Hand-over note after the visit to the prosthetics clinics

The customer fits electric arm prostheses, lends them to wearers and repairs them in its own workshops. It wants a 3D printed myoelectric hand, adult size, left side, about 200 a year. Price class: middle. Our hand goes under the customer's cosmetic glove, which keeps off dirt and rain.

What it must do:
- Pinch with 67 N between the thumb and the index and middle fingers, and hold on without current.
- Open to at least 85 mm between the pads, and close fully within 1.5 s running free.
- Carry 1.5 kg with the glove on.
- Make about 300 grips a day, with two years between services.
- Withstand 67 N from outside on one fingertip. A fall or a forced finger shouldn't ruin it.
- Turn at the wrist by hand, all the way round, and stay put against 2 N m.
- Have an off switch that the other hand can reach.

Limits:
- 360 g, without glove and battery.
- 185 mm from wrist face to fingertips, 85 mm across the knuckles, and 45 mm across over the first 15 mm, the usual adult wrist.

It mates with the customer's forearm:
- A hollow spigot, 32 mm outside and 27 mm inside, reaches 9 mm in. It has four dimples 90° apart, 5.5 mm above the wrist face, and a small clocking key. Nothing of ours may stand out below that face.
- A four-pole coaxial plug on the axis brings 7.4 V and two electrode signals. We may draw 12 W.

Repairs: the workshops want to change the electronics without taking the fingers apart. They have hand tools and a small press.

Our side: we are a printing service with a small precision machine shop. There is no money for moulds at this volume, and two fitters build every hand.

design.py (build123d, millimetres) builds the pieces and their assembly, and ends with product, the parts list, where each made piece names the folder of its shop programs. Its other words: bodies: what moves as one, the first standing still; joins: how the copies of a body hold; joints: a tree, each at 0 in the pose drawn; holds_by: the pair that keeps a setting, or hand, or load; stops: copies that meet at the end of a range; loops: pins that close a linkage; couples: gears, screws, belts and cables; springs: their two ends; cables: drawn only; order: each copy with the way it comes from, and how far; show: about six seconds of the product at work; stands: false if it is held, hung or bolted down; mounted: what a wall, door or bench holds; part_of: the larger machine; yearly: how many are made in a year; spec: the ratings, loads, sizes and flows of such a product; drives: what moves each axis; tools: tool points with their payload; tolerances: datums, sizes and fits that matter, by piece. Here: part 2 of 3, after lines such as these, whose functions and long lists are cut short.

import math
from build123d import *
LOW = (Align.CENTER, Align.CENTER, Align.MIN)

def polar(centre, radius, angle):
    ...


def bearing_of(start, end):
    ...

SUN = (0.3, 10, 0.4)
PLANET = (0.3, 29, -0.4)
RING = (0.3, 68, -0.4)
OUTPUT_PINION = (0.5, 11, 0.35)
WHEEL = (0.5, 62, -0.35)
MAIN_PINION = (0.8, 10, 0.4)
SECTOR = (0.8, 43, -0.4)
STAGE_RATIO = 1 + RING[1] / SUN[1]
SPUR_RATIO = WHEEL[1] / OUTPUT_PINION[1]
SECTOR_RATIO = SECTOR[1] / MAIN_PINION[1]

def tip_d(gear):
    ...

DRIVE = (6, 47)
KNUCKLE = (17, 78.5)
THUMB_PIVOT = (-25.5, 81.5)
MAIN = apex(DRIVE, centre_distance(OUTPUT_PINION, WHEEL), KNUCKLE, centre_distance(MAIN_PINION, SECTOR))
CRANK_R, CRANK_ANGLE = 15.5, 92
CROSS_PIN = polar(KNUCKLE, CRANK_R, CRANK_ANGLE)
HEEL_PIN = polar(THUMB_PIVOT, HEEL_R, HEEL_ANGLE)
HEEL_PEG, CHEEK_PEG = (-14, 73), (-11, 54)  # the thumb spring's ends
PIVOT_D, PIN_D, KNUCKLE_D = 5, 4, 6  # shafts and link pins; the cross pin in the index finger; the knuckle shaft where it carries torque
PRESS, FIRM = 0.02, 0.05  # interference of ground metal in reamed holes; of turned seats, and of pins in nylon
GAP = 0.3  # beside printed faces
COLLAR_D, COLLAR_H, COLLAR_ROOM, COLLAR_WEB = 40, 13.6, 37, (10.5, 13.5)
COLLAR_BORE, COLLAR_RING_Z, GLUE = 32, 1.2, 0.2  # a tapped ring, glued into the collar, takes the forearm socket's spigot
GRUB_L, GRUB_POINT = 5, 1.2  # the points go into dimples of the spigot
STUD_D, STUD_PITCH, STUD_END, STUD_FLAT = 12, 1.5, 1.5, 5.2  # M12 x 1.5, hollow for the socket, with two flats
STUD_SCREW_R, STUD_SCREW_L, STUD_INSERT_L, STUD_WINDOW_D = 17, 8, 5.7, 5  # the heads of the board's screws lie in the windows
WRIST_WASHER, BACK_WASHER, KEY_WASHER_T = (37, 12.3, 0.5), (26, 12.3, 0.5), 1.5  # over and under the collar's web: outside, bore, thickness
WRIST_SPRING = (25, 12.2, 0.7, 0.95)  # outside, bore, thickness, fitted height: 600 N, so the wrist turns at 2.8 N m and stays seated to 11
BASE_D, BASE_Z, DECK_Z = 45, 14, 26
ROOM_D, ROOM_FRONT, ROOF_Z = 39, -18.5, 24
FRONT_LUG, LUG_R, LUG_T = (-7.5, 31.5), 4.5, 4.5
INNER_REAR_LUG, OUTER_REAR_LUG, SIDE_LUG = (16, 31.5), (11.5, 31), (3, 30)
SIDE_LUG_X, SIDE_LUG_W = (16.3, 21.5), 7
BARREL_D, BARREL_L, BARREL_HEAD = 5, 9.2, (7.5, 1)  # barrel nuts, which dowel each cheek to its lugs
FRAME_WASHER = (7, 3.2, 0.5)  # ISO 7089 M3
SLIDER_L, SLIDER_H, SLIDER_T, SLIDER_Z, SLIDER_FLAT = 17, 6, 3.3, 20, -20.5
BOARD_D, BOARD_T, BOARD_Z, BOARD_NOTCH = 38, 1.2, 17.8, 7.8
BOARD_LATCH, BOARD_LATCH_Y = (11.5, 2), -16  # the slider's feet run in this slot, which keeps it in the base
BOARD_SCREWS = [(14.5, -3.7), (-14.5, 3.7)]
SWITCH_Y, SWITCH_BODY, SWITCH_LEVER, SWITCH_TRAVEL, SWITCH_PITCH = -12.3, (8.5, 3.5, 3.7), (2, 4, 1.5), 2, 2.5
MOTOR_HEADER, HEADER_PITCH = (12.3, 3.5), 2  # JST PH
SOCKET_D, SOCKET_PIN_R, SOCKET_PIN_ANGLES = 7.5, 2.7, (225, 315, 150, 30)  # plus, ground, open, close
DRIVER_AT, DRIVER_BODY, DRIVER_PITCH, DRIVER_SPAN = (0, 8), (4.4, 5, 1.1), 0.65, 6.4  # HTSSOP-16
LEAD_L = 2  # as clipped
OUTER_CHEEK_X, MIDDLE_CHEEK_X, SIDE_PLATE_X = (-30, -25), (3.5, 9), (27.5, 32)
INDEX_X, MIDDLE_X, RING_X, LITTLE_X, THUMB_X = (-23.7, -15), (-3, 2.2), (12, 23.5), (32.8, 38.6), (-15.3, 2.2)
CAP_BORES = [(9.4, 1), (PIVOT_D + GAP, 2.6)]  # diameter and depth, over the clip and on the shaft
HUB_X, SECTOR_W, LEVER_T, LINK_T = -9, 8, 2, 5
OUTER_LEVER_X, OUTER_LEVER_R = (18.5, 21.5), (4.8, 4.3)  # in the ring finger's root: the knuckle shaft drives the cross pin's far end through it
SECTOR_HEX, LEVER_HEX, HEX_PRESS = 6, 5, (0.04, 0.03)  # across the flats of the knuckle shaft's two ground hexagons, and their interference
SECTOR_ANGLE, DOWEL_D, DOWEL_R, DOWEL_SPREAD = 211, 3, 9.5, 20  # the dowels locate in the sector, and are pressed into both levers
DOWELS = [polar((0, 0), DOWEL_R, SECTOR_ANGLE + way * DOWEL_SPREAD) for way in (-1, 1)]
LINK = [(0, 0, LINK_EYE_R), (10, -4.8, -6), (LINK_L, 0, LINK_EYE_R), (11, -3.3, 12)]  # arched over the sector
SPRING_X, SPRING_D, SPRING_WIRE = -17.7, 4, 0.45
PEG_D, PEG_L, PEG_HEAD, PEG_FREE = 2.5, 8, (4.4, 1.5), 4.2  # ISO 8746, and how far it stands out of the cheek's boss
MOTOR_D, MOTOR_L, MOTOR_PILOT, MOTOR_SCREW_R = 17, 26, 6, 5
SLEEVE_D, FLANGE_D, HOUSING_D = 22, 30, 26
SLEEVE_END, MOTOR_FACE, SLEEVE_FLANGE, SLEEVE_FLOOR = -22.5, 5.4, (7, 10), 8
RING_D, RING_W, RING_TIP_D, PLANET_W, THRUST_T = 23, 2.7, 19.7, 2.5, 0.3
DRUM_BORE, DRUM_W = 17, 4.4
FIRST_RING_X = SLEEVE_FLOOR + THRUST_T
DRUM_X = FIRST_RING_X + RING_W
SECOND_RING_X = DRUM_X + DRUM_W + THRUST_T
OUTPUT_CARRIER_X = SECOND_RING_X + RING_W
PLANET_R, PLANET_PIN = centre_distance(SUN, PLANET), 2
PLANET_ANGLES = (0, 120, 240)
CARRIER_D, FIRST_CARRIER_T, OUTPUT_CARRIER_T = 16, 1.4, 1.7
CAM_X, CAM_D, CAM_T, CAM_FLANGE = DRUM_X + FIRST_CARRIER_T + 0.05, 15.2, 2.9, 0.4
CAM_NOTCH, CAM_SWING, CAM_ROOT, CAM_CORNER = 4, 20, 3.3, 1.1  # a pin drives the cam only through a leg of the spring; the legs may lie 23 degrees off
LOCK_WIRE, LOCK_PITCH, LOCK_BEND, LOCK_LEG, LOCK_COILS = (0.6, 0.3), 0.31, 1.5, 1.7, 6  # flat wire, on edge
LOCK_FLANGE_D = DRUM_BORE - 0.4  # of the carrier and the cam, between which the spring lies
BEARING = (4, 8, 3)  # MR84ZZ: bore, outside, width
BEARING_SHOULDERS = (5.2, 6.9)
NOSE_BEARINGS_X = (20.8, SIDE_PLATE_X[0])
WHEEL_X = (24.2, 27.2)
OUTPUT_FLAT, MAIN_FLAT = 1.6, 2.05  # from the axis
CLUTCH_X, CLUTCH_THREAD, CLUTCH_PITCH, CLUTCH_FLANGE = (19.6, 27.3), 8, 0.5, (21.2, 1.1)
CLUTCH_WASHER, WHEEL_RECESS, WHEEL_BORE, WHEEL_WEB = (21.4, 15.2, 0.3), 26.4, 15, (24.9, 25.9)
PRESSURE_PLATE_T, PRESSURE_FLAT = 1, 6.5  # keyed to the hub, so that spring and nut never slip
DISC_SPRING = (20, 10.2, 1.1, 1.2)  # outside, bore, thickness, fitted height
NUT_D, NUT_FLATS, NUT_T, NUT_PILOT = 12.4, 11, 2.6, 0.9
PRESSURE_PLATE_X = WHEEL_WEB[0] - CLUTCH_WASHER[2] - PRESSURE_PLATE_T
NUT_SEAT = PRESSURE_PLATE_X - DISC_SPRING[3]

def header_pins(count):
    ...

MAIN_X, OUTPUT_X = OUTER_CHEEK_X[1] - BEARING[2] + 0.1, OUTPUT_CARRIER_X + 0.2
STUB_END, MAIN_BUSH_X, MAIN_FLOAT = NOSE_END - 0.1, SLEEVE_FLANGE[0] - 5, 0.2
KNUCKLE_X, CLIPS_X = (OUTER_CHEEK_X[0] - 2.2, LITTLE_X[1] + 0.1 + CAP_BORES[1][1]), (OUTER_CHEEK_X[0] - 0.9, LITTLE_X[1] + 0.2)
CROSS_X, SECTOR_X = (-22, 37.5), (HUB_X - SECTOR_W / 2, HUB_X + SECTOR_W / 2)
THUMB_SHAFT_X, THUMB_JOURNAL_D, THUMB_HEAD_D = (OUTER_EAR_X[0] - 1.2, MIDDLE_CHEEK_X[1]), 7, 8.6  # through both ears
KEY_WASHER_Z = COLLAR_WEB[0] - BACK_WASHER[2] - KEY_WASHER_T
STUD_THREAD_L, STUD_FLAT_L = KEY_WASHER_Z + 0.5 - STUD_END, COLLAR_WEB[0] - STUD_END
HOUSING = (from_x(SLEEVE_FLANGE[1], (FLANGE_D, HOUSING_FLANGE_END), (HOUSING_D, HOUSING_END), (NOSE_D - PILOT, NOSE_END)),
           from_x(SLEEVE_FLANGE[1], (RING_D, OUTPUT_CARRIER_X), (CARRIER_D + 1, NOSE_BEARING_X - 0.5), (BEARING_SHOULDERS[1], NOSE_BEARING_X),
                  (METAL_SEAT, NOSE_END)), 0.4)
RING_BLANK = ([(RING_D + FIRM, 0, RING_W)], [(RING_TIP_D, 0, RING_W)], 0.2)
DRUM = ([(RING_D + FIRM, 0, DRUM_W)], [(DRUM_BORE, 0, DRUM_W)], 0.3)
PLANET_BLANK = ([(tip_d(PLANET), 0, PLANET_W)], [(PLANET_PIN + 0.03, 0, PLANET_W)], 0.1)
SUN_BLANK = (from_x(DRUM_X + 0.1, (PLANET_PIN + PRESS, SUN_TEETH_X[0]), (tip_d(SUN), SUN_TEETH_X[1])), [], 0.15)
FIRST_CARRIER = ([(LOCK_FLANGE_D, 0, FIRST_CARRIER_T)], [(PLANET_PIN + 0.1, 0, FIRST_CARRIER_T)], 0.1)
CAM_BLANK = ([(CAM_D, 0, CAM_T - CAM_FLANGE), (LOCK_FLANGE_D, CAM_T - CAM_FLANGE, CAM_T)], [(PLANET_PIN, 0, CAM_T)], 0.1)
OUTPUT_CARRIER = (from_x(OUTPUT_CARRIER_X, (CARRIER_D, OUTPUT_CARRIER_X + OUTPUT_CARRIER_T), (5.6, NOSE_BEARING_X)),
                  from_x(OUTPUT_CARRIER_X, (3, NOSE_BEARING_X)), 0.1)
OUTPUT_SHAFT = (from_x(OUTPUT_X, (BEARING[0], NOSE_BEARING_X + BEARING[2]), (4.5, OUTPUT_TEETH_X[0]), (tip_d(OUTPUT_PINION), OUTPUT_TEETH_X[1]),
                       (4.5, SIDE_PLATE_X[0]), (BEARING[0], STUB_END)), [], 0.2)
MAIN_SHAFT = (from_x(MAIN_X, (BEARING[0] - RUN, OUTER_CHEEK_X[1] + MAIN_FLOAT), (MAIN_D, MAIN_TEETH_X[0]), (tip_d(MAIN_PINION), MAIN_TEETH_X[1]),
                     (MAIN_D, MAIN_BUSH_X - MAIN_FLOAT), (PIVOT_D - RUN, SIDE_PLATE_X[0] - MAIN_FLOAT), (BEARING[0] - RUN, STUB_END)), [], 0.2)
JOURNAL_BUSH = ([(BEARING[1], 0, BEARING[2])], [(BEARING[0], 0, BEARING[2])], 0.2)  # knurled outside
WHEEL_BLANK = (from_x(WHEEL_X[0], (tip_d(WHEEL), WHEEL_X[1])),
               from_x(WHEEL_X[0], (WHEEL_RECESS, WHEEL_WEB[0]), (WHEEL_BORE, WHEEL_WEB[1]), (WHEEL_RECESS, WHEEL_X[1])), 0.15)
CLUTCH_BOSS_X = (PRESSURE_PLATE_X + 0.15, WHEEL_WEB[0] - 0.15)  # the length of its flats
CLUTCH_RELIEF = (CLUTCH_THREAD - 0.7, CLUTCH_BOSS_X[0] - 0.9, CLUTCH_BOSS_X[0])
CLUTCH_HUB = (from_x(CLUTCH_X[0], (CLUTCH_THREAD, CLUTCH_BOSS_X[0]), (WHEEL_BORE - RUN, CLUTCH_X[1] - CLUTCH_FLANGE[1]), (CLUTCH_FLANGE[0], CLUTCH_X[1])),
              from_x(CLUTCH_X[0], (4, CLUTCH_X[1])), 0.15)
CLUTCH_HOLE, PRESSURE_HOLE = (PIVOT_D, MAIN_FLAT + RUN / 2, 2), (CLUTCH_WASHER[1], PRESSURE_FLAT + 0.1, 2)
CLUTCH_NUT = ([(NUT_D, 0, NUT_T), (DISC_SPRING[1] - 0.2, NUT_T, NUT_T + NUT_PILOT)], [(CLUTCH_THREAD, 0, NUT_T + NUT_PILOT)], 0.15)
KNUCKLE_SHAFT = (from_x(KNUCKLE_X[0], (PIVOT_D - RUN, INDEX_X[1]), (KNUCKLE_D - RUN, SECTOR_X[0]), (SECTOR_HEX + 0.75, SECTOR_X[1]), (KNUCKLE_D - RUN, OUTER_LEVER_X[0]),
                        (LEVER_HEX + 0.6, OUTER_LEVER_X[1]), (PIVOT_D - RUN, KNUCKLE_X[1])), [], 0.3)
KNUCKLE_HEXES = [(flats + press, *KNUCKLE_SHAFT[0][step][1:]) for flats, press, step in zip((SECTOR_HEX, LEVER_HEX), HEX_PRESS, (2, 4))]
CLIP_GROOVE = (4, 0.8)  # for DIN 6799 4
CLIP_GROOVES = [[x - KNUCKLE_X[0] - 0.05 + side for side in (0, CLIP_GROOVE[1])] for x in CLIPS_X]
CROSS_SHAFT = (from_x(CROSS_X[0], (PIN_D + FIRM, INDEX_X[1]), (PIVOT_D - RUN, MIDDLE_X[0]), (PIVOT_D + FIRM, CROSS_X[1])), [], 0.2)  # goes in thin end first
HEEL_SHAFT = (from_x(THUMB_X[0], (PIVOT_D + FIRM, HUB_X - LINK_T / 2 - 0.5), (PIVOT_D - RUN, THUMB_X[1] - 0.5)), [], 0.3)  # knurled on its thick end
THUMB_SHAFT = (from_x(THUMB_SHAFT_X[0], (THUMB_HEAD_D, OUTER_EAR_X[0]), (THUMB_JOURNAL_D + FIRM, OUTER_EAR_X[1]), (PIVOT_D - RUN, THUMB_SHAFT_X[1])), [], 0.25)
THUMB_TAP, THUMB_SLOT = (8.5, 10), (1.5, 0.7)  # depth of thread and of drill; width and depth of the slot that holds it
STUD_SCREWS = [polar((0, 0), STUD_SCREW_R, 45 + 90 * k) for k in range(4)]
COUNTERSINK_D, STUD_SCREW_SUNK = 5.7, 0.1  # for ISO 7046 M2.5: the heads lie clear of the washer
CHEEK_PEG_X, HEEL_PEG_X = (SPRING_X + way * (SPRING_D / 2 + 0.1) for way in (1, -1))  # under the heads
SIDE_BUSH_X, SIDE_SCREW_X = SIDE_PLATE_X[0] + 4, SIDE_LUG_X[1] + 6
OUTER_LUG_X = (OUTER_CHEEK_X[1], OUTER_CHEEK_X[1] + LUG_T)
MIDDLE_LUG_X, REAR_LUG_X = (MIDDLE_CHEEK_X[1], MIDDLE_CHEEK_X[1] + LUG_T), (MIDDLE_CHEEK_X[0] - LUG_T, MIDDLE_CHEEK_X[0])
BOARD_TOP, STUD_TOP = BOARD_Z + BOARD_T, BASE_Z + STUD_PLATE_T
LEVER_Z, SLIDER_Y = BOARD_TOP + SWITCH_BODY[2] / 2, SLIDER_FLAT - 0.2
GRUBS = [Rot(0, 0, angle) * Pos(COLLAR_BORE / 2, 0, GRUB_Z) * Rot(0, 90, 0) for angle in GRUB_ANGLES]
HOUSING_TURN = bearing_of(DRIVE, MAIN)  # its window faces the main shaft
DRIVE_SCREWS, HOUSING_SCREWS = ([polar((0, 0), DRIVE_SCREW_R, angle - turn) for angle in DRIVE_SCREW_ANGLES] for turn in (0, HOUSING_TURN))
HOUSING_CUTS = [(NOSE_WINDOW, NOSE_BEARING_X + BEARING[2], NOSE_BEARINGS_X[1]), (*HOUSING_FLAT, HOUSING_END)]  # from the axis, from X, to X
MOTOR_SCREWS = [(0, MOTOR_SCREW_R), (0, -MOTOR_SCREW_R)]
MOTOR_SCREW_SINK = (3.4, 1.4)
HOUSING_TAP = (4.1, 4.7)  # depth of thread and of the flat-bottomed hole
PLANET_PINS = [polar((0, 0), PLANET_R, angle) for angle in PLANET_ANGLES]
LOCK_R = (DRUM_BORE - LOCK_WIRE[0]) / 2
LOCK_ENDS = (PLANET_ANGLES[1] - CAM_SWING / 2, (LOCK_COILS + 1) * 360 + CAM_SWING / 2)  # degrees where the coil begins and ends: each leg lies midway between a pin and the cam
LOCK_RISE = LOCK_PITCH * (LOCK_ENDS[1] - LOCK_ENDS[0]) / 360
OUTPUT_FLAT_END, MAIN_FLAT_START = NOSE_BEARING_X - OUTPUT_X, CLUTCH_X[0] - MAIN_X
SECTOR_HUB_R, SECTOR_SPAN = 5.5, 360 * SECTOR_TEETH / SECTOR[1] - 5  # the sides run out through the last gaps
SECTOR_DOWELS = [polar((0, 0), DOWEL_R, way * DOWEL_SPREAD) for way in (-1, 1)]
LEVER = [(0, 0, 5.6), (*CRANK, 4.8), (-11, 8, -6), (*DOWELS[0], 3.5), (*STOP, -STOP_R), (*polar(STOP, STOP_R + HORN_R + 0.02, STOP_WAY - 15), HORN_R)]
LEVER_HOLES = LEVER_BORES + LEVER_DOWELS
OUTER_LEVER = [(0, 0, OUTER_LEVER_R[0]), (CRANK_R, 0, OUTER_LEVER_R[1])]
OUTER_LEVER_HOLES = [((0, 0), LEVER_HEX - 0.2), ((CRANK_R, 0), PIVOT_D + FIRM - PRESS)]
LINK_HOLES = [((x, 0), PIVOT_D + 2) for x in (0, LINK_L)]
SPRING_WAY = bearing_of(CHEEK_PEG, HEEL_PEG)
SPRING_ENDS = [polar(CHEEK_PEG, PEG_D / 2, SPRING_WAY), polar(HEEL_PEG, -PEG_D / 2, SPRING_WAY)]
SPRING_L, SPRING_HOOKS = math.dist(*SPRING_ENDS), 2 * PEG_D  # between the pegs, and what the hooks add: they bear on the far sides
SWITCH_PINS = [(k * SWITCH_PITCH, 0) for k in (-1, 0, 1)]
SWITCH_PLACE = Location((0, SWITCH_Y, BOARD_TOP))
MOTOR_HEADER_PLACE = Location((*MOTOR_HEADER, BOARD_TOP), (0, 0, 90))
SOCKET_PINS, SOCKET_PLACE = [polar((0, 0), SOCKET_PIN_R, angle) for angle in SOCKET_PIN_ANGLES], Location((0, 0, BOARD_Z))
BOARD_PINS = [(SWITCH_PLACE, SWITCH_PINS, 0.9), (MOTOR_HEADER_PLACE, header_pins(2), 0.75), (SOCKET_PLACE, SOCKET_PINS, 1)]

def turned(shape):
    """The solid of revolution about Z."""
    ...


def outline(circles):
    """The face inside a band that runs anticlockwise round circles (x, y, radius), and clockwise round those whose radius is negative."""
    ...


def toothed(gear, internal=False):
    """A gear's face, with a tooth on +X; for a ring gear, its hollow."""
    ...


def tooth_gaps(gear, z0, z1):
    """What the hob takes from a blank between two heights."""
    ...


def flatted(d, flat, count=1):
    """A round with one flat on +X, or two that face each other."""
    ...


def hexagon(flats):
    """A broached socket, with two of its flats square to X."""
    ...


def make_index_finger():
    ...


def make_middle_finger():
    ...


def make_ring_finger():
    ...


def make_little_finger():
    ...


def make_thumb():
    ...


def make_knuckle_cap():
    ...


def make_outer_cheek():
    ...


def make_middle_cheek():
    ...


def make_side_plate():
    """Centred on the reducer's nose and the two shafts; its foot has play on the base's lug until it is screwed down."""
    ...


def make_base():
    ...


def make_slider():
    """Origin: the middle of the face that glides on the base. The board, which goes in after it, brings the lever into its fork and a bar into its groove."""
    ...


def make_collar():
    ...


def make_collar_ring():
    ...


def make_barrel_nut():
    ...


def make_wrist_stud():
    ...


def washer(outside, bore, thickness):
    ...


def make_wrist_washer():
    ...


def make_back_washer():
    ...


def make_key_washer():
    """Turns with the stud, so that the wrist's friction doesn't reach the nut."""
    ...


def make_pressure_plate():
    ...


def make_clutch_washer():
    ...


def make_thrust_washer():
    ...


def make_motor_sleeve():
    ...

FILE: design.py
def make_reducer_housing():
    with BuildPart() as housing:
        add(turned(HOUSING))
        with Locations(HOUSING_SCREWS):
            Cylinder(2 / 2, HOUSING_TAP[0], align=LOW, mode=Mode.SUBTRACT)
            Cylinder(1.6 / 2, HOUSING_TAP[1], align=LOW, mode=Mode.SUBTRACT)
        for off, x0, x1 in HOUSING_CUTS:
            with Locations((off, 0, x0 - SLEEVE_FLANGE[1])):
                Box(HOUSING_D, HOUSING_D, x1 - x0, align=(Align.MIN, Align.CENTER, Align.MIN), mode=Mode.SUBTRACT)
    return housing.part


def make_ring_gear():
    with BuildPart() as ring:
        add(turned(RING_BLANK))
        extrude(toothed(RING, internal=True), RING_W, mode=Mode.SUBTRACT)
    return ring.part


def make_lock_drum():
    return turned(DRUM)


def hobbed(blank, gear, z0, z1):
    with BuildPart() as wheel:
        add(turned(blank))
        add(tooth_gaps(gear, z0, z1), mode=Mode.SUBTRACT)
    return wheel.part


def make_planet():
    return hobbed(PLANET_BLANK, PLANET, 0, PLANET_W)


def make_second_sun():
    return hobbed(SUN_BLANK, SUN, *SUN_BLANK[0][1][1:])


def make_wheel():
    return hobbed(WHEEL_BLANK, WHEEL, *WHEEL_BLANK[0][0][1:])


def make_first_carrier():
    with BuildPart() as carrier:
        add(turned(FIRST_CARRIER))
        with Locations(PLANET_PINS):
            Hole((PLANET_PIN - PRESS) / 2)
    return carrier.part


def make_output_carrier():
    with BuildPart() as carrier:
        add(turned(OUTPUT_CARRIER))
        extrude(flatted(BEARING[0] - PRESS, OUTPUT_FLAT), OUTPUT_CARRIER[0][-1][2], mode=Mode.SUBTRACT)
        with Locations(PLANET_PINS):
            Hole((PLANET_PIN - PRESS) / 2)
    return carrier.part


def cam_notch():
    """Flares toward +X, and runs out past the cam's rim."""
    slope, rim = math.radians(CAM_SWING), LOCK_FLANGE_D / 2 + 2
    root, mouth = (CAM_NOTCH / 2 / math.cos(slope) + x * math.tan(slope) for x in (CAM_ROOT, rim))
    with BuildSketch() as notch:
        Polygon((CAM_ROOT, -root), (rim, -mouth), (rim, mouth), (CAM_ROOT, root), align=None)
        fillet(notch.vertices(), CAM_CORNER)
    return notch.sketch


def make_lock_cam():
    with BuildPart() as cam:
        add(turned(CAM_BLANK))
        for angle in PLANET_ANGLES:
            extrude(Rot(0, 0, angle) * cam_notch(), CAM_T, mode=Mode.SUBTRACT)
    return cam.part


def make_lock_spring():
    """Presses outward in the drum. The carrier's pins wind it in by its legs; the cam spreads it and is held."""
    deep, high = LOCK_WIRE
    with BuildPart() as spring:
        add(Pos(0, 0, -high / 2) * washer(DRUM_BORE, DRUM_BORE - 2 * deep, LOCK_RISE + high))
        for angle, z, way in ((LOCK_ENDS[0], 0, -1), (LOCK_ENDS[1], LOCK_RISE, 1)):
            with BuildLine(Plane.XY.offset(z).rotated((0, 0, angle))) as leg:
                bend = JernArc((LOCK_R, 0), (0, way), LOCK_BEND, 90 * way)
                Line(bend @ 1, bend @ 1 + (bend % 1) * LOCK_LEG)
            with BuildSketch(Plane(leg.wire() @ 0, x_dir=(0, 0, 1), z_dir=leg.wire() % 0)):
                Rectangle(high - 0.02, deep - 0.02)
            sweep(path=leg.wire())
    return spring.part


def make_output_pinion():
    with BuildPart() as pinion:
        add(hobbed(OUTPUT_SHAFT, OUTPUT_PINION, *OUTPUT_SHAFT[0][2][1:]))
        with Locations((OUTPUT_FLAT, 0, 0)):
            Box(2, 6, OUTPUT_FLAT_END, align=(Align.MIN, Align.CENTER, Align.MIN), mode=Mode.SUBTRACT)
    return pinion.part


def make_main_shaft():
    with BuildPart() as shaft:
        add(hobbed(MAIN_SHAFT, MAIN_PINION, *MAIN_SHAFT[0][2][1:]))
        with Locations((0, 0, MAIN_FLAT_START)):
            with PolarLocations(MAIN_FLAT, 2):
                Box(2, 6, STUB_END - CLUTCH_X[0], align=(Align.MIN, Align.CENTER, Align.MIN), mode=Mode.SUBTRACT)
    return shaft.part


def make_journal_bush():
    return turned(JOURNAL_BUSH)


def grooved(shape, d, *grooves):
    with BuildPart() as pin:
        add(turned(shape))
        add([Pos(0, 0, z0) * washer(d + 4, d, z1 - z0) for z0, z1 in grooves], mode=Mode.SUBTRACT)
    return pin.part


def make_clutch_hub():
    with BuildPart() as hub:
        add(grooved(CLUTCH_HUB, CLUTCH_RELIEF[0], [x - CLUTCH_X[0] for x in CLUTCH_RELIEF[1:]]))
        extrude(flatted(*CLUTCH_HOLE), CLUTCH_X[1] - CLUTCH_X[0], mode=Mode.SUBTRACT)
        with PolarLocations(PRESSURE_FLAT, 2):
            Box(2, WHEEL_BORE, CLUTCH_BOSS_X[1] - CLUTCH_X[0], align=(Align.MIN, Align.CENTER, Align.MIN), mode=Mode.SUBTRACT)
    return hub.part


def make_clutch_nut():
    with BuildPart() as nut:
        add(turned(CLUTCH_NUT))
        with PolarLocations(NUT_FLATS / 2, 2):
            Box(2, NUT_D, NUT_T, align=(Align.MIN, Align.CENTER, Align.MIN), mode=Mode.SUBTRACT)
    return nut.part


def sector_blank():
    """The sector's outline before its teeth are cut."""
    rim = tip_d(SECTOR) / 2
    ends = [polar((0, 0), rim, way * SECTOR_SPAN / 2) for way in (-1, 1)]
    touch = SECTOR_SPAN / 2 + math.degrees(math.acos(SECTOR_HUB_R / rim))
    roots = [polar((0, 0), SECTOR_HUB_R, way * touch) for way in (-1, 1)]
    with BuildSketch() as blank:
        with BuildLine():
            Line(roots[0], ends[0])
            ThreePointArc(ends[0], (rim, 0), ends[1])
            Line(ends[1], roots[1])
            ThreePointArc(roots[1], (-SECTOR_HUB_R, 0), roots[0])
        make_face()
    return blank.sketch


def make_sector():
    with BuildPart() as sector:
        extrude(sector_blank(), SECTOR_W)
        add(tooth_gaps(SECTOR, 0, SECTOR_W), mode=Mode.SUBTRACT)
        extrude(hexagon(SECTOR_HEX), SECTOR_W, mode=Mode.SUBTRACT)
        with Locations(SECTOR_DOWELS):
            Hole(DOWEL_D / 2)
    return sector.part


def plate(circles, holes, thickness):
    with BuildPart() as flat:
        extrude(outline(circles), thickness)
        for centre, d in holes:
            with Locations(centre):
                Hole(d / 2)
    return flat.part


def make_finger_lever():
    return plate(LEVER, LEVER_HOLES, LEVER_T)


def make_outer_lever():
    with BuildPart() as lever:
        add(plate(OUTER_LEVER, OUTER_LEVER_HOLES, OUTER_LEVER_X[1] - OUTER_LEVER_X[0]))
        extrude(Rot(0, 0, SECTOR_ANGLE - CRANK_ANGLE) * hexagon(LEVER_HEX), OUTER_LEVER_X[1] - OUTER_LEVER_X[0], mode=Mode.SUBTRACT)
    return lever.part


def make_thumb_link():
    return plate(LINK, LINK_HOLES, LINK_T)


def make_knuckle_shaft():
    with BuildPart() as shaft:
        add(grooved(KNUCKLE_SHAFT, CLIP_GROOVE[0], *CLIP_GROOVES))
        for flats, z0, z1 in KNUCKLE_HEXES:
            with Locations((0, 0, z0)):
                with PolarLocations(flats / 2, 6):
                    Box(1, flats, z1 - z0, align=(Align.MIN, Align.CENTER, Align.MIN), mode=Mode.SUBTRACT)
    return shaft.part


def make_cross_pin():
    return turned(CROSS_SHAFT)


def make_thumb_shaft():
    with BuildPart() as shaft:
        add(turned(THUMB_SHAFT))
        with Locations((0, 0, THUMB_SHAFT[0][-1][2])):
            Hole(3 / 2, THUMB_TAP[0])
            Hole(2.5 / 2, THUMB_TAP[1])
        Box(10, *THUMB_SLOT, align=LOW, mode=Mode.SUBTRACT)
    return shaft.part


def make_heel_pin():
    return turned(HEEL_SHAFT)


def make_thumb_spring():
    return washer(SPRING_D, SPRING_D - 2 * SPRING_WIRE, SPRING_L)


def board_outline():
    with BuildSketch() as board:
        Circle(BOARD_D / 2)
        split(bisect_by=Plane.XZ.offset(-ROOM_FRONT - GAP), keep=Keep.BOTTOM)
        with Locations(STUD_SCREWS):
            Circle(BOARD_NOTCH / 2, mode=Mode.SUBTRACT)
        with Locations((0, BOARD_LATCH_Y)):
            SlotOverall(*BOARD_LATCH, mode=Mode.SUBTRACT)
    return board.sketch


def make_control_board():
    with BuildPart() as board:
        extrude(board_outline(), BOARD_T)
        with Locations(BOARD_SCREWS):
            Hole(2.2 / 2)
        for place, pins, d in BOARD_PINS:
            with Locations([tuple((place * Pos(*pin)).position)[:2] for pin in pins]):
                Hole(d / 2)
    return board.part


# Bought parts


def make_motor_case():
    """Origin: the mounting face."""
    with BuildPart() as case:
        Cylinder(MOTOR_D / 2, MOTOR_L, align=(Align.CENTER, Align.CENTER, Align.MAX))
        chamfer(case.edges().filter_by(GeomType.CIRCLE), 0.4)
        Cylinder(MOTOR_PILOT / 2 - 0.01, 0.9, align=LOW)
        Hole(1.55 / 2, MOTOR_L - 2)
        with Locations(MOTOR_SCREWS):
            Hole(1.6 / 2, 2.6)
        with Locations([(x, 4, -MOTOR_L) for x in (-3, 3)]):  # solder tags
            Box(1.5, 0.4, 2)
    return case.part


def make_motor_rotor():
    """The shaft with the first sun, as the motor's maker fits it."""
    low = FIRST_RING_X - MOTOR_FACE
    with BuildPart() as rotor:
        with Locations((0, 0, 2.5 - MOTOR_L)):
            Cylinder(1.5 / 2, MOTOR_L - 2.5 + low, align=LOW)
        extrude(Pos(0, 0, low) * toothed(SUN), RING_W - 0.1)
    return rotor.part


def make_bearing_inner():
    return turned(([(BEARING_SHOULDERS[0], 0, BEARING[2])], [(BEARING[0], 0, BEARING[2])], 0.15))


def make_bearing_outer():
    bore, outside, wide = BEARING
    return turned(([(outside, 0, wide)], [(BEARING_SHOULDERS[1], 0, 0.3), (BEARING_SHOULDERS[0] + 0.1, 0.3, wide - 0.3), (BEARING_SHOULDERS[1], wide - 0.3, wide)], 0.15))


def make_flanged_bush(bore, length):
    """Origin: under the flange."""
    return turned(([(bore + 2, 1 - length, 0), (bore + 6, 0, 1)], [(bore, 1 - length, 1)], 0.25))


def make_wrapped_bush():
    return turned(([(PIVOT_D + 2, 0, 5)], [(PIVOT_D, 0, 5)], 0.2))


def disc_spring(outside, bore, thickness, high):
    with BuildPart() as disc:
        with BuildSketch(Plane.XZ):
            Polygon((bore / 2, 0), (outside / 2, high - thickness), (outside / 2, high), (bore / 2, thickness), align=None)
        revolve(axis=Axis.Z)
    return disc.part


def dowel(d, length):
    return turned(([(d, 0, length)], [], d / 10))


def make_spring_peg():
    """Origin: under the head."""
    with BuildPart() as peg:
        with BuildSketch(Plane.XZ):
            with BuildLine():
                TangentArc((0, PEG_HEAD[1]), (PEG_HEAD[0] / 2, 0), tangent=(1, 0))
                Polyline((PEG_HEAD[0] / 2, 0), (PEG_D / 2, 0), (PEG_D / 2, 0.75 - PEG_L), (0.38 * PEG_D, -PEG_L), (0, -PEG_L), (0, PEG_HEAD[1]))
            make_face()
        revolve(axis=Axis.Z)
    return peg.part


def screw(d, length, head_d, head_h, key, dome=False):
    """Origin: under the head."""
    with BuildPart() as part:
        Cylinder(head_d / 2, head_h, align=LOW)
        fillet(part.edges().sort_by(Axis.Z)[-1], 0.8 * head_h if dome else 0.1 * d)
        Cylinder(d / 2, length, align=(Align.CENTER, Align.CENTER, Align.MAX))
        chamfer(part.edges().sort_by(Axis.Z)[0], 0.12 * d)
        with BuildSketch(Plane.XY.offset(head_h)):
            if key:
                RegularPolygon(key / 2, 6, major_radius=False)
            else:
                Rectangle(d, d / 4)
                Rectangle(d / 4, d)
        extrude(amount=-0.6 * head_h, mode=Mode.SUBTRACT)
    return part.part


def make_stud_screw():
    """ISO 7046 M2.5; origin: the top of the head."""
    with BuildPart() as part:
        with BuildSketch(Plane.XZ):
            Polygon((0, 0), (0, -STUD_SCREW_L), (0.95, -STUD_SCREW_L), (1.25, 0.3 - STUD_SCREW_L), (1.25, -1.5), (2.35, -0.4), (2.35, 0), align=None)
        revolve(axis=Axis.Z)
        Box(2.5, 0.6, 2, mode=Mode.SUBTRACT)
        Box(0.6, 2.5, 2, mode=Mode.SUBTRACT)
    return part.part


def make_grub_screw():
    with BuildPart() as part:
        Cylinder(3 / 2, GRUB_L, align=(Align.CENTER, Align.CENTER, Align.MAX))
        chamfer(part.edges().sort_by(Axis.Z)[0], GRUB_POINT)
        with BuildSketch():
            RegularPolygon(1.5 / 2, 6, major_radius=False)
        extrude(amount=-1.5, mode=Mode.SUBTRACT)
    return part.part


def insert(d, length):
    with BuildPart() as part:
        Cylinder((d + 1) / 2, length, align=(Align.CENTER, Align.CENTER, Align.MAX))
        Hole(d / 2)
    return part.part


def make_wrist_nut():
    with BuildPart() as nut:
        with BuildSketch():
            RegularPolygon(18 / 2, 6, major_radius=False)
        extrude(amount=6)
        add(turned(([(21, 0, 6)], [(STUD_D, 0, 6)], 1.5)), mode=Mode.INTERSECT)
    return nut.part


def make_e_clip():
    with BuildPart() as clip:
        with BuildSketch():
            Circle(9 / 2)
            Circle(CLIP_GROOVE[0] / 2, mode=Mode.SUBTRACT)
            Polygon((0, 1.65), (1.2, 1.65), (5, 2.6), (5, -2.6), (1.2, -1.65), (0, -1.65), align=None, mode=Mode.SUBTRACT)
        extrude(amount=0.7)
    return clip.part


def make_wrist_socket():
    """Four rings round one bore, so that the forearm's plug turns in it. Origin: on the board, from which it hangs through the stud."""
    with BuildPart() as socket:
        Cylinder(SOCKET_D / 2, BOARD_Z - STUD_END, align=(Align.CENTER, Align.CENTER, Align.MAX))
        chamfer(socket.edges().sort_by(Axis.Z)[0], 0.6)
        with Locations((0, 0, STUD_END - BOARD_Z)):
            Cylinder(3.5 / 2, 14, align=LOW, mode=Mode.SUBTRACT)
        with Locations(SOCKET_PINS):
            Cylinder(0.8 / 2, LEAD_L, align=LOW)
    return socket.part


def solder_pins(pins, wide):
    return [Solid.make_box(wide, 0.4, LEAD_L, Plane((x - wide / 2, y - 0.2, -LEAD_L))) for x, y in pins]


def make_motor_driver():
    with BuildPart() as chip:
        Box(*DRIVER_BODY, align=LOW)
        with GridLocations(0, DRIVER_PITCH, 1, 8):
            Box(DRIVER_SPAN, 0.25, 0.5, align=LOW)
    return chip.part


def make_switch_body():
    with BuildPart() as body:
        Box(*SWITCH_BODY, align=LOW)
        with Locations((0, -SWITCH_BODY[1] / 2, SWITCH_BODY[2] / 2)):
            Box(SWITCH_LEVER[0] + SWITCH_TRAVEL, 2, SWITCH_LEVER[2] + 0.2, mode=Mode.SUBTRACT)
        add(solder_pins(SWITCH_PINS, 0.6))
    return body.part


def make_switch_lever():
    with BuildPart() as lever:
        with Locations((-SWITCH_TRAVEL / 2, 0.95 - SWITCH_BODY[1] / 2, SWITCH_BODY[2] / 2)):
            Box(SWITCH_LEVER[0], SWITCH_LEVER[1] + 0.95, SWITCH_LEVER[2], align=(Align.CENTER, Align.MAX, Align.CENTER))
    return lever.part


def connector(poles, mouth):
    """A JST PH header and its plug, which goes in at a plane and is gripped there."""
    wide, inward = HEADER_PITCH * poles + 1.9, (Align.CENTER, Align.CENTER, Align.MAX)
    with BuildPart() as plug:
        with Locations(mouth):
            Box(wide - 1.1, 3.3 + 2 * PRESS, 4.5, align=inward)
            Box(wide - 0.1, 4.4, 1.8, align=LOW)
            with Locations((0, 1.9, 0)):  # key
                Box(1, 0.6, 3, align=inward)
    with BuildPart() as header:
        with Locations(mouth):
            Box(wide, 4.6, 6, align=inward)
            Box(wide - 1.1, 3.3, 4.5, align=inward, mode=Mode.SUBTRACT)
            with Locations((0, 1.9, 0)):
                Box(1.1, 1, 3.2, align=inward, mode=Mode.SUBTRACT)
        add(solder_pins(header_pins(poles), 0.5))
    return header.part, plug.part


def on(centre, x, turn=0, flip=False):
    """The place of a round piece on an axis along X; flipped, its Z points to -X."""
    return Plane.YZ.shift_origin((0, *centre)).offset(x).location * Rot(0, 0, turn) * Rot(180 * flip, 0, 0)


def meshing(gear, centre, turn, mate, mate_centre):
    """How far a mate is turned for its teeth to fall into a gear's gaps."""
    way = bearing_of(centre, mate_centre)
    return (way + 180 + 180 / mate[1] - (turn - way) * gear[1] / mate[1]) % (360 / mate[1])


MAIN_TURN = meshing(SECTOR, KNUCKLE, SECTOR_ANGLE, MAIN_PINION, MAIN)
WHEEL_TURN = meshing(OUTPUT_PINION, DRIVE, 0, WHEEL, MAIN)
PLANETS = [(polar(DRIVE, PLANET_R, angle), angle * (1 - RING[1] / PLANET[1])) for angle in PLANET_ANGLES]
STAGES_X = (FIRST_RING_X, SECOND_RING_X)
LINK_TURN = bearing_of(HEEL_PIN, CROSS_PIN)
BEARINGS = [on(DRIVE, x) for x in NOSE_BEARINGS_X]
UPWARD = Rot(180, 0, 0)
# Each cheek's barrel nuts, from under their heads, and the faces under the frame's washers
BARRELS = [on(FRONT_LUG, MIDDLE_CHEEK_X[0]), on(INNER_REAR_LUG, REAR_LUG_X[0]), on(FRONT_LUG, OUTER_CHEEK_X[0]), on(OUTER_REAR_LUG, OUTER_LUG_X[1], flip=True)]
FRAME_SCREWS = [on(FRONT_LUG, MIDDLE_LUG_X[1]), on(INNER_REAR_LUG, MIDDLE_CHEEK_X[1]), on(FRONT_LUG, OUTER_LUG_X[1]), on(OUTER_REAR_LUG, OUTER_CHEEK_X[0], flip=True),
                on(THUMB_PIVOT, THUMB_SHAFT_X[1])]
WRIST_NUT_Z = KEY_WASHER_Z - WRIST_SPRING[3] - 6

if __name__ == "__main__":
    planet, ring_gear, lever, peg = make_planet(), make_ring_gear(), make_finger_lever(), make_spring_peg()
    bearing_inner, bearing_outer, flanged_bush, wrapped_bush = make_bearing_inner(), make_bearing_outer(), make_flanged_bush(PIVOT_D, 5), make_wrapped_bush()
    frame_screw, drive_screw, small_insert = screw(3, 8, 5.7, 1.65, 2, dome=True), screw(2, 10, 3.8, 2, 1.5), insert(2, 4)
    motor_header, motor_plug = connector(2, Plane((0, 0, 6)))
    assembly = Compound(children=[
        Location() * make_collar(),  # Collar-1
        Pos(0, 0, COLLAR_RING_Z) * make_collar_ring(),  # Collar ring-1
        *[place * Pos(0, 0, GRUB_L - GRUB_POINT) * make_grub_screw() for place in GRUBS],  # Socket set screw
        Pos(0, 0, COLLAR_WEB[1]) * make_wrist_washer(),  # Wrist friction washer-1
        Pos(0, 0, COLLAR_WEB[0] - BACK_WASHER[2]) * make_back_washer(),  # Wrist back washer-1
        Pos(0, 0, KEY_WASHER_Z) * make_key_washer(),  # Wrist key washer-1
        Pos(0, 0, WRIST_NUT_Z + 6) * disc_spring(*WRIST_SPRING),  # Wrist spring-1
        Pos(0, 0, WRIST_NUT_Z) * make_wrist_nut(),  # Wrist nut-1
        Pos(0, 0, STUD_END) * make_wrist_stud(),  # Wrist stud-1
        SOCKET_PLACE * make_wrist_socket(),  # Wrist socket-1
        *[Pos(x, y, BASE_Z + STUD_SCREW_SUNK) * UPWARD * make_stud_screw() for x, y in STUD_SCREWS],  # Stud screw
        *[Pos(x, y, STUD_TOP) * UPWARD * insert(2.5, STUD_INSERT_L) for x, y in STUD_SCREWS],  # Stud insert
        Location() * make_base(),  # Base-1
        Pos(0, 0, BOARD_Z) * make_control_board(),  # Control board-1
        *[Pos(x, y, BOARD_Z) * UPWARD * screw(2, 5, 3.5, 1.3, 1.3, dome=True) for x, y in BOARD_SCREWS],  # Board screw
        *[Pos(x, y, BOARD_TOP) * UPWARD * small_insert for x, y in BOARD_SCREWS],  # Small insert
        on(SIDE_LUG, SIDE_LUG_X[1]) * small_insert,  # Small insert-3
        SWITCH_PLACE * make_switch_body(),  # Switch body-1
        SWITCH_PLACE * make_switch_lever(),  # Switch lever-1
        Pos(-SWITCH_TRAVEL / 2, SLIDER_Y, SLIDER_Z) * make_slider(),  # Switch slider-1
        Pos(*DRIVER_AT, BOARD_TOP) * make_motor_driver(),  # Motor driver-1

        MOTOR_HEADER_PLACE * motor_header,  # Motor header-1
        MOTOR_HEADER_PLACE * motor_plug,  # Motor plug-1
        Location() * make_outer_cheek(),  # Outer cheek-1
        Location() * make_middle_cheek(),  # Middle cheek-1
        Location() * make_side_plate(),  # Side plate-1
        *[place * Pos(0, 0, -BARREL_HEAD[1]) * make_barrel_nut() for place in BARRELS],  # Barrel nut
        *[place * washer(*FRAME_WASHER) for place in FRAME_SCREWS],  # Frame washer
        *[place * Pos(0, 0, FRAME_WASHER[2]) * frame_screw for place in FRAME_SCREWS],  # Frame screw
        *[on((DRIVE[0] + y, DRIVE[1] + z), MIDDLE_CHEEK_X[0], flip=True) * drive_screw for y, z in DRIVE_SCREWS],  # Drive screw
        on(SIDE_LUG, SIDE_SCREW_X) * drive_screw,  # Drive screw-4
        on(DRIVE, SLEEVE_END) * make_motor_sleeve(),  # Motor sleeve-1
        on(DRIVE, MOTOR_FACE) * make_motor_case(),  # Motor case-1
        on(DRIVE, MOTOR_FACE) * make_motor_rotor(),  # Motor rotor-1
        *[on((DRIVE[0] + y, DRIVE[1] + z), SLEEVE_FLOOR - MOTOR_SCREW_SINK[1]) * screw(1.6, 3, 3.2, 1.3, 0, dome=True) for y, z in MOTOR_SCREWS],  # Motor screw
        on(DRIVE, SLEEVE_FLANGE[1], HOUSING_TURN) * make_reducer_housing(),  # Reducer housing-1
        *[on(DRIVE, x - THRUST_T) * make_thrust_washer() for x in STAGES_X],  # Thrust washer
        *[on(DRIVE, x) * ring_gear for x in STAGES_X],  # Ring gear
        *[on(centre, x + (RING_W - PLANET_W) / 2, turn) * planet for x in STAGES_X for centre, turn in PLANETS],  # Planet
        on(DRIVE, DRUM_X) * make_first_carrier(),  # First carrier-1
        *[on(centre, FIRST_RING_X + 0.05) * dowel(PLANET_PIN, 6.8) for centre, _ in PLANETS],  # Driver pin
        on(DRIVE, DRUM_X) * make_lock_drum(),  # Lock drum-1
        on(DRIVE, CAM_X + (CAM_T - CAM_FLANGE - LOCK_RISE) / 2) * make_lock_spring(),  # Lock spring-1
        on(DRIVE, CAM_X) * make_lock_cam(),  # Lock cam-1
        on(DRIVE, DRUM_X + 0.1) * make_second_sun(),  # Second sun-1
        on(DRIVE, OUTPUT_CARRIER_X) * make_output_carrier(),  # Output carrier-1
        *[on(centre, OUTPUT_CARRIER_X + OUTPUT_CARRIER_T - 4) * dowel(PLANET_PIN, 4) for centre, _ in PLANETS],  # Planet pin
        on(DRIVE, OUTPUT_X) * make_output_pinion(),  # Output pinion-1
        *[place * bearing_inner for place in BEARINGS],  # Bearing inner ring
        *[place * bearing_outer for place in BEARINGS],  # Bearing outer ring
        on(MAIN, MAIN_X, MAIN_TURN) * make_main_shaft(),  # Main shaft-1
        on(MAIN, MAIN_BUSH_X) * wrapped_bush,  # Wrapped bush-1
        *[on(MAIN, x) * make_journal_bush() for x in (OUTER_CHEEK_X[1] - BEARING[2], SIDE_PLATE_X[0])],  # Journal bush
        on(MAIN, CLUTCH_X[0], MAIN_TURN) * make_clutch_hub(),  # Clutch hub-1
        on(MAIN, WHEEL_X[0], WHEEL_TURN) * make_wheel(),  # Wheel-1
        *[on(MAIN, x) * make_clutch_washer() for x in (WHEEL_WEB[1], WHEEL_WEB[0] - CLUTCH_WASHER[2])],  # Clutch washer
        on(MAIN, PRESSURE_PLATE_X, MAIN_TURN) * make_pressure_plate(),  # Pressure plate-1
        on(MAIN, NUT_SEAT) * disc_spring(*DISC_SPRING),  # Disc spring-1
        on(MAIN, NUT_SEAT - NUT_T) * make_clutch_nut(),  # Clutch nut-1
        on(KNUCKLE, SECTOR_X[0], SECTOR_ANGLE) * make_sector(),  # Sector-1
        *[on(KNUCKLE, x) * lever for x in (INDEX_X[1], MIDDLE_X[0] - LEVER_T)],  # Finger lever
        *[on((KNUCKLE[0] + y, KNUCKLE[1] + z), INDEX_X[1]) * dowel(DOWEL_D, SECTOR_W + 2 * LEVER_T) for y, z in DOWELS],  # Sector dowel
        on(KNUCKLE, OUTER_LEVER_X[0], CRANK_ANGLE) * make_outer_lever(),  # Outer lever-1
        Location() * make_index_finger(),  # Index finger-1
        Location() * make_middle_finger(),  # Middle finger-1
        Location() * make_ring_finger(),  # Ring finger-1
        Location() * make_little_finger(),  # Little finger-1
        on(CROSS_PIN, CROSS_X[0]) * make_cross_pin(),  # Cross pin-1
        on(KNUCKLE, KNUCKLE_X[0], SECTOR_ANGLE) * make_knuckle_shaft(),  # Knuckle shaft-1
        on(KNUCKLE, KNUCKLE_X[1] - CAP_BORES[1][1]) * make_knuckle_cap(),  # Knuckle cap-1
        *[on(KNUCKLE, x, 180) * make_e_clip() for x in CLIPS_X],  # Knuckle clip
        on(KNUCKLE, OUTER_CHEEK_X[1]) * flanged_bush,  # Flanged bush-1
        on(KNUCKLE, SIDE_BUSH_X) * flanged_bush,  # Flanged bush-2
        on(THUMB_PIVOT, THUMB_X[0], flip=True) * flanged_bush,  # Flanged bush-3
        on(THUMB_PIVOT, THUMB_X[1]) * flanged_bush,  # Flanged bush-4
        on(KNUCKLE, MIDDLE_CHEEK_X[0], flip=True) * make_flanged_bush(KNUCKLE_D, 8),  # Knuckle bush-1
        on(HEEL_PIN, HUB_X - LINK_T / 2, LINK_TURN) * make_thumb_link(),  # Thumb link-1
        on(HEEL_PIN, HUB_X - LINK_T / 2) * wrapped_bush,  # Wrapped bush-2
        on(CROSS_PIN, HUB_X - LINK_T / 2) * wrapped_bush,  # Wrapped bush-3
        Location() * make_thumb(),  # Thumb-1
        on(HEEL_PIN, THUMB_X[0]) * make_heel_pin(),  # Heel pin-1
        on(THUMB_PIVOT, THUMB_SHAFT_X[0]) * make_thumb_shaft(),  # Thumb shaft-1
        on(CHEEK_PEG, CHEEK_PEG_X) * peg,  # Spring peg-1
        on(HEEL_PEG, HEEL_PEG_X, flip=True) * peg,  # Spring peg-2
        Plane((SPRING_X, *SPRING_ENDS[0]), x_dir=(1, 0, 0), z_dir=(0, *polar((0, 0), 1, SPRING_WAY))).location * make_thumb_spring(),  # Thumb spring-1
    ])


def made(name, material, finish, **more):
    return {name: {"folder": name.lower().replace(" ", "_"), "material": material, "finish": finish, **more}}


def copies(name, *numbers):
    return [f"{name}-{n}" for n in numbers]


def hinge(name, parent, child, centre, x, **more):
    return {"name": name, "type": "hinge", "on": parent, "moves": child, "at": [x, *centre], "axis": [1, 0, 0], **more}


def put(way, travel, *names):
    return {"put": list(names), "from": way, "travel": travel}


def thread(male, d, pitch, start, end):
    return {"male": male, "d": d, "pitch": pitch, "from": list(start), "to": list(end)}


def round_sleeve(x, angle, along, across):
    """A point of a lead that lies on the motor's sleeve, and its heading along and round it."""
    return (x, *polar(DRIVE, SLEEVE_D / 2 + 0.6, angle)), (along, *polar((0, 0), across, angle + 90))


def motor_lead(finish, side):
    """From the motor's tag along the back of the sleeve, under the middle cheek's two fingers, over its saddle and behind the reducer to the plug."""
    apart, turn = 0.65 * side, 3.3 * side
    way = [((MOTOR_FACE - MOTOR_L - 1, DRIVE[0] - 3 * side, DRIVE[1] + 4), (-0.6, 1, 0.2 + 0.3 * side)),
           ((-23.6, DRIVE[0] + 7 - side, DRIVE[1] + 4.7 + 1.7 * side), (-0.1, 1, -0.3)),
           ((-23.2, *polar(DRIVE, SLEEVE_D / 2 + 1.3, 6 + 2 * turn)), (0.45, 0.35, -1)),
           round_sleeve(-16, -26 + turn, 1, 0), round_sleeve(-7, -14 + turn, 1, 0.7), *[round_sleeve(-0.2 - apart, angle, 0, 1) for angle in (30, 65)],
           ((-0.2 - apart, 7, 63.5), (0, -0.2, 1)), ((0.6 - apart / 2, 3.5 - apart, 72), (0.1, -0.5, 1)),
           ((6, 0.8 - apart, 76), (1, 0, 0)), ((14.5, 4 - apart, 72.8), (0.7, 0.5, -0.6)), ((17.3 + apart, 11, 63), (0, 0.6, -0.8)),
           ((17.3 + apart, DRIVE[0] + HOUSING_D / 2 + 1.2, DRIVE[1]), (0, 0, -1)), ((17 + apart, 14.5, 35), (-0.1, -0.65, -0.7)),
           ((14.6 + apart, 8.6 - apart, 30.6), (-0.5, -0.8, -0.35)),
           ((MOTOR_HEADER[0], MOTOR_HEADER[1] - side, BOARD_TOP + 7.8), (-0.1, -0.3, -1))]
    return {"d": 1, "finish": finish, "through": [["palm", list(point), list(heading)] for point, heading in way]}


NYLON, GOLD, BLACK_STEEL = "#6b6d6b plastic", "#d9a020 anodised aluminium", "blackened steel"
MOTOR = "coreless DC motor 17 x 26, 7.4 V 4 W, 10500 rpm, 6.7 mN m/A, with pinion module 0.3, 10 teeth"
SWITCH = "slide switch SPDT, right angle, 8.5 x 3.7, 2 mm travel, lever 4, 0.5 A, detent 4.5 N"
BALL_BEARING = "ball bearing MR84ZZ 4 x 8 x 3"
RIGHT, LEFT, ABOVE, BELOW, FRONT = [1, 0, 0], [-1, 0, 0], [0, 0, 1], [0, 0, -1], [0, -1, 0]
MOTOR_RPM, MOTOR_RATED, MOTOR_PEAK, EFFICIENCY = 9500, 0.0047, 0.01, 0.63  # running free in the hand; N m at 0.75 A and at the limit of 1.54 A; the losses of gears, bushes and backlock
PINCH = 67  # N, between the thumb and two fingers: 7.8 N m at the knuckle, and 1.3 A
TOTAL_RATIO = STAGE_RATIO**2 * SPUR_RATIO * SECTOR_RATIO

product = {
    "name": "Myoelectric prosthetic hand",
    "yearly": 200,
    "pieces": {
        **{key: piece for name in ("Collar", "Base", "Switch slider", "Outer cheek", "Middle cheek", "Side plate", "Index finger", "Middle finger", "Ring finger",
                                   "Little finger", "Thumb", "Knuckle cap") for key, piece in made(name, "PA12", NYLON).items()},
        **made("Motor sleeve", "aluminium 6061-T6", GOLD),
        **made("Reducer housing", "aluminium 6061-T6", GOLD),
        **made("Thrust washer", "spring steel", "steel"),
        **made("Ring gear", "alloy steel 42CrMo4", "steel"),
        **made("Planet", "phosphor bronze", "bronze"),
        **made("Second sun", "alloy steel 42CrMo4", "steel"),
        **made("First carrier", "alloy steel 42CrMo4", "steel"),
        **made("Output carrier", "alloy steel 42CrMo4", "steel"),
        **made("Lock drum", "bearing steel 100Cr6", "steel"),
        **made("Lock cam", "alloy steel 42CrMo4", "steel"),
        **made("Lock spring", "spring steel", "steel", flexible=True),
        **made("Output pinion", "case-hardening steel 16MnCr5", BLACK_STEEL),
        **made("Wheel", "case-hardening steel 16MnCr5", BLACK_STEEL),
        **made("Main shaft", "case-hardening steel 16MnCr5", BLACK_STEEL),
        **made("Sector", "case-hardening steel 16MnCr5", BLACK_STEEL),
        **made("Clutch hub", "alloy steel 42CrMo4", BLACK_STEEL, threads=[thread(True, CLUTCH_THREAD, CLUTCH_PITCH, (0, 0, 0), (0, 0, CLUTCH_RELIEF[1] - CLUTCH_X[0]))]),
        **made("Clutch nut", "alloy steel 42CrMo4", BLACK_STEEL, threads=[thread(False, CLUTCH_THREAD, CLUTCH_PITCH, (0, 0, 0), (0, 0, NUT_T + NUT_PILOT))]),
        **made("Pressure plate", "spring steel", "steel"),
        **made("Clutch washer", "phosphor bronze", "bronze"),
        **made("Finger lever", "alloy steel 42CrMo4", BLACK_STEEL),
        **made("Outer lever", "alloy steel 42CrMo4", BLACK_STEEL),
        **made("Thumb link", "aluminium 7075-T6", "#5c5e5c anodised aluminium"),
        **made("Journal bush", "phosphor bronze", "bronze"),
        **made("Knuckle shaft", "stainless steel 420", "stainless steel"),
        **made("Cross pin", "stainless steel 420", BLACK_STEEL),
        **made("Thumb shaft", "stainless steel 303", "stainless steel"),
        **made("Heel pin", "stainless steel 303", "stainless steel"),
        **made("Thumb spring", "spring steel", BLACK_STEEL),
        **made("Barrel nut", "aluminium 7075-T6", "#202020 anodised aluminium"),
        **made("Collar ring", "aluminium 6061-T6", "anodised aluminium"),
        **made("Wrist stud", "aluminium 7075-T6", "anodised aluminium", threads=[thread(True, STUD_D, STUD_PITCH, (0, 0, 0), (0, 0, STUD_THREAD_L))]),
        **made("Wrist friction washer", "acetal (POM)", "black plastic"),
        **made("Wrist back washer", "acetal (POM)", "black plastic"),
        **made("Wrist key washer", "aluminium 6061-T6", "anodised aluminium"),
        **made("Control board", "FR4", "green"),
        "Motor case": {"bought": MOTOR, "material": "steel", "finish": "black", "grams": 26,
                       "threads": [thread(False, 1.6, 0.35, (x, y, 0), (x, y, -2.6)) for x, y in MOTOR_SCREWS]},
        "Motor rotor": {"bought": MOTOR, "material": "steel", "finish": "steel", "grams": 0.5},  # the winding's mass is counted with the case
        "Bearing inner ring": {"bought": BALL_BEARING, "material": "bearing steel 100Cr6", "finish": "steel", "grams": 0.2},
        "Bearing outer ring": {"bought": BALL_BEARING, "material": "bearing steel 100Cr6", "finish": "steel", "grams": 0.4},
        "Flanged bush": {"bought": "flanged plain bush 5 x 7 x 5, flange 11, plastic", "material": "filled pa6 with solid lubricant", "finish": "dark grey plastic", "grams": 0.22},
        "Knuckle bush": {"bought": "flanged plain bush 6 x 8 x 8, flange 12, plastic", "material": "filled pa6 with solid lubricant", "finish": "dark grey plastic", "grams": 0.35},
        "Wrapped bush": {"bought": "wrapped composite bush 5 x 7 x 5", "material": "mild steel strip with sintered bronze and PTFE lining", "finish": "tin-plated steel", "grams": 0.71},
        "Disc spring": {"bought": "disc spring 20 x 10.2 x 1.1, series A, free height 1.55, 1520 N as fitted at 1.2", "material": "spring steel 51CrV4", "finish": "phosphated, dark grey", "grams": 2.01},
        "Driver pin": {"bought": "needle roller DIN 5402, 2 x 6.8, hardened", "material": "bearing steel 100Cr6", "finish": "steel", "grams": 0.17},
        "Planet pin": {"bought": "hardened dowel pin DIN 6325, 2 x 4", "material": "bearing steel 100Cr6", "finish": "steel", "grams": 0.1},
        "Sector dowel": {"bought": "hardened dowel pin 3 m6 x 12, steel, ISO 8734", "material": "bearing steel 100Cr6", "finish": "steel", "grams": 0.67},
        "Spring peg": {"bought": "grooved pin 2.5 x 8, round head, steel, ISO 8746", "material": "mild steel", "finish": BLACK_STEEL, "grams": 0.412},
        "Knuckle clip": {"bought": "DIN6799 4"},
        "Frame screw": {"bought": "ISO7380 M3x8", "finish": "stainless steel"},
        "Drive screw": {"bought": "ISO4762 M2x10", "finish": BLACK_STEEL},
        "Motor screw": {"bought": "ISO7045 M1.6x3"},
        "Board screw": {"bought": "button head screw ISO 7380 M2 x 5", "material": "stainless steel 304", "grams": 0.2, "threads": [thread(True, 2, 0.4, (0, 0, 0), (0, 0, -5))]},
        "Stud screw": {"bought": "countersunk screw ISO 7046 M2.5 x 8", "material": "stainless steel 304", "grams": 0.35,
                       "threads": [thread(True, 2.5, 0.45, (0, 0, -1.5), (0, 0, -STUD_SCREW_L))]},
        "Socket set screw": {"bought": "set screw ISO 4027 M3 x 5, cone point", "material": "steel", "finish": BLACK_STEEL, "grams": 0.18,
                             "threads": [thread(True, 3, 0.5, (0, 0, 0), (0, 0, GRUB_POINT - GRUB_L))]},
        "Frame washer": {"bought": "ISO7089 M3", "finish": BLACK_STEEL},
        "Stud insert": {"bought": "INSERT M2.5x5.7"},
        "Small insert": {"bought": "INSERT M2x4"},
        "Wrist nut": {"bought": "ISO4035 M12x1.5"},
        "Wrist spring": {"bought": "disc spring 25 x 12.2 x 0.7, series C, free height 1.6, 600 N as fitted at 0.95", "material": "spring steel 51CrV4", "finish": "phosphated, dark grey", "grams": 2.05},
        "Wrist socket": {"bought": "coaxial wrist socket, 4 poles, 3 A, 7.5 mm body, with pins for the board", "material": "PBT", "finish": "black plastic", "grams": 1.2},
        "Switch body": {"bought": SWITCH, "material": "zinc steel", "finish": "zinc steel", "grams": 0.24},
        "Switch lever": {"bought": SWITCH, "material": "pom", "finish": "black plastic", "grams": 0.04},
        "Motor driver": {"bought": "motor driver chip DRV8833PWPR, 10.8 V, 3 A with both bridges in parallel", "material": "epoxy", "finish": "black plastic", "grams": 0.06},
        "Motor header": {"bought": "board socket JST B2B-PH-K, 2 poles, 2 A", "material": "PA6", "finish": "white plastic", "grams": 0.15},
        "Motor plug": {"bought": "plug JST PHR-2, 2 poles, 2 A", "material": "PA6", "finish": "white plastic", "grams": 0.1},
    },
    "bodies": {
        "collar": ["Collar-1", "Collar ring-1", *copies("Socket set screw", 1, 2, 3, 4)],
        # The two acetal washers float between collar and stud, and the thumb spring hangs between two bodies; they are listed with the palm
        "palm": ["Base-1", "Wrist stud-1", "Wrist socket-1", "Wrist nut-1", "Wrist spring-1", "Wrist key washer-1", "Wrist friction washer-1", "Wrist back washer-1",
                 *copies("Stud screw", 1, 2, 3, 4), *copies("Stud insert", 1, 2, 3, 4), "Control board-1", *copies("Board screw", 1, 2), *copies("Small insert", 1, 2, 3),
                 "Switch body-1", "Motor driver-1", "Motor header-1", "Motor plug-1", "Outer cheek-1", "Middle cheek-1", "Side plate-1", *copies("Barrel nut", 1, 2, 3, 4),
                 *copies("Frame washer", 1, 2, 3, 4, 5), *copies("Frame screw", 1, 2, 3, 4, 5), *copies("Drive screw", 1, 2, 3, 4), "Motor sleeve-1", "Motor case-1",
                 *copies("Motor screw", 1, 2), "Reducer housing-1", *copies("Thrust washer", 1, 2), *copies("Ring gear", 1, 2), "Lock drum-1", *copies("Bearing outer ring", 1, 2),
                 "Wrapped bush-1", *copies("Journal bush", 1, 2), *copies("Flanged bush", 1, 2), "Knuckle bush-1", "Thumb shaft-1", "Spring peg-1", "Thumb spring-1"],
        "slider": ["Switch slider-1", "Switch lever-1"],  # the fork takes the lever along with 0.3 of play
        "fingers": ["Index finger-1", "Middle finger-1", "Ring finger-1", "Little finger-1", "Sector-1", *copies("Finger lever", 1, 2), *copies("Sector dowel", 1, 2),
                    "Outer lever-1", "Cross pin-1", "Knuckle shaft-1", "Knuckle cap-1", *copies("Knuckle clip", 1, 2)],
        "link": ["Thumb link-1", *copies("Wrapped bush", 2, 3)],
        "thumb": ["Thumb-1", "Heel pin-1", "Spring peg-2", *copies("Flanged bush", 3, 4)],
        # The wheel and its washers slip on the hub when the fingers are forced, and are listed with the shaft
        "main shaft": ["Main shaft-1", "Clutch hub-1", "Wheel-1", *copies("Clutch washer", 1, 2), "Pressure plate-1", "Disc spring-1", "Clutch nut-1"],
        "output": ["Output pinion-1", "Output carrier-1", *copies("Planet pin", 1, 2, 3), *copies("Bearing inner ring", 1, 2)],
        # Carrier, spring and cam turn 24 degrees against each other to lock and to let go, and are listed as one
        "backlock": ["First carrier-1", *copies("Driver pin", 1, 2, 3), "Lock spring-1", "Lock cam-1", "Second sun-1"],
        "rotor": ["Motor rotor-1"],
        **{f"planet {n}": [f"Planet-{n}"] for n in range(1, 7)},
    },
    "joins": [
        *[[name, "Base-1", "press"] for name in (*copies("Stud insert", 1, 2, 3, 4), *copies("Small insert", 1, 2, 3), *copies("Barrel nut", 1, 2, 3, 4))],
        *[[name, "Middle cheek-1", "press"] for name in (*copies("Barrel nut", 1, 2), "Wrapped bush-1", "Knuckle bush-1", "Thumb shaft-1")],
        *[[name, "Outer cheek-1", "press"] for name in (*copies("Barrel nut", 3, 4), "Flanged bush-1", "Journal bush-1", "Spring peg-1", "Thumb shaft-1")],
        *[[name, "Side plate-1", "press"] for name in ("Flanged bush-2", "Journal bush-2")],
        *[[name, "Reducer housing-1", "press"] for name in (*copies("Ring gear", 1, 2), "Lock drum-1", *copies("Bearing outer ring", 1, 2))],
        *[[name, "Control board-1", "solder"] for name in ("Motor driver-1", "Switch body-1", "Motor header-1", "Wrist socket-1")],
        *[[name, "First carrier-1", "press"] for name in copies("Driver pin", 1, 2, 3)],
        *[[name, "Output carrier-1", "press"] for name in (*copies("Planet pin", 1, 2, 3), "Output pinion-1")],
        *[[pin, name, "press"] for pin in copies("Sector dowel", 1, 2) for name in copies("Finger lever", 1, 2)],
        *[["Knuckle shaft-1", name, "press"] for name in ("Sector-1", "Outer lever-1")],
        *[["Cross pin-1", name, "press"] for name in ("Index finger-1", "Middle finger-1", "Ring finger-1", "Little finger-1", "Outer lever-1")],
        *[[name, "Thumb-1", "press"] for name in ("Heel pin-1", "Spring peg-2", *copies("Flanged bush", 3, 4))],
        *[[name, "Thumb link-1", "press"] for name in copies("Wrapped bush", 2, 3)],
        *[[name, "Knuckle shaft-1", "snap"] for name in copies("Knuckle clip", 1, 2)],
        ["Second sun-1", "Lock cam-1", "press"], ["Knuckle cap-1", "Knuckle shaft-1", "glue"], ["Collar ring-1", "Collar-1", "glue"], ["Motor plug-1", "Motor header-1", "press"],
    ],
    # Both levers are clamped to their sector and reamed through its ground dowel holes; the three are kept as a set
    "tolerances": {"together": [["Finger lever", "Sector"]]},
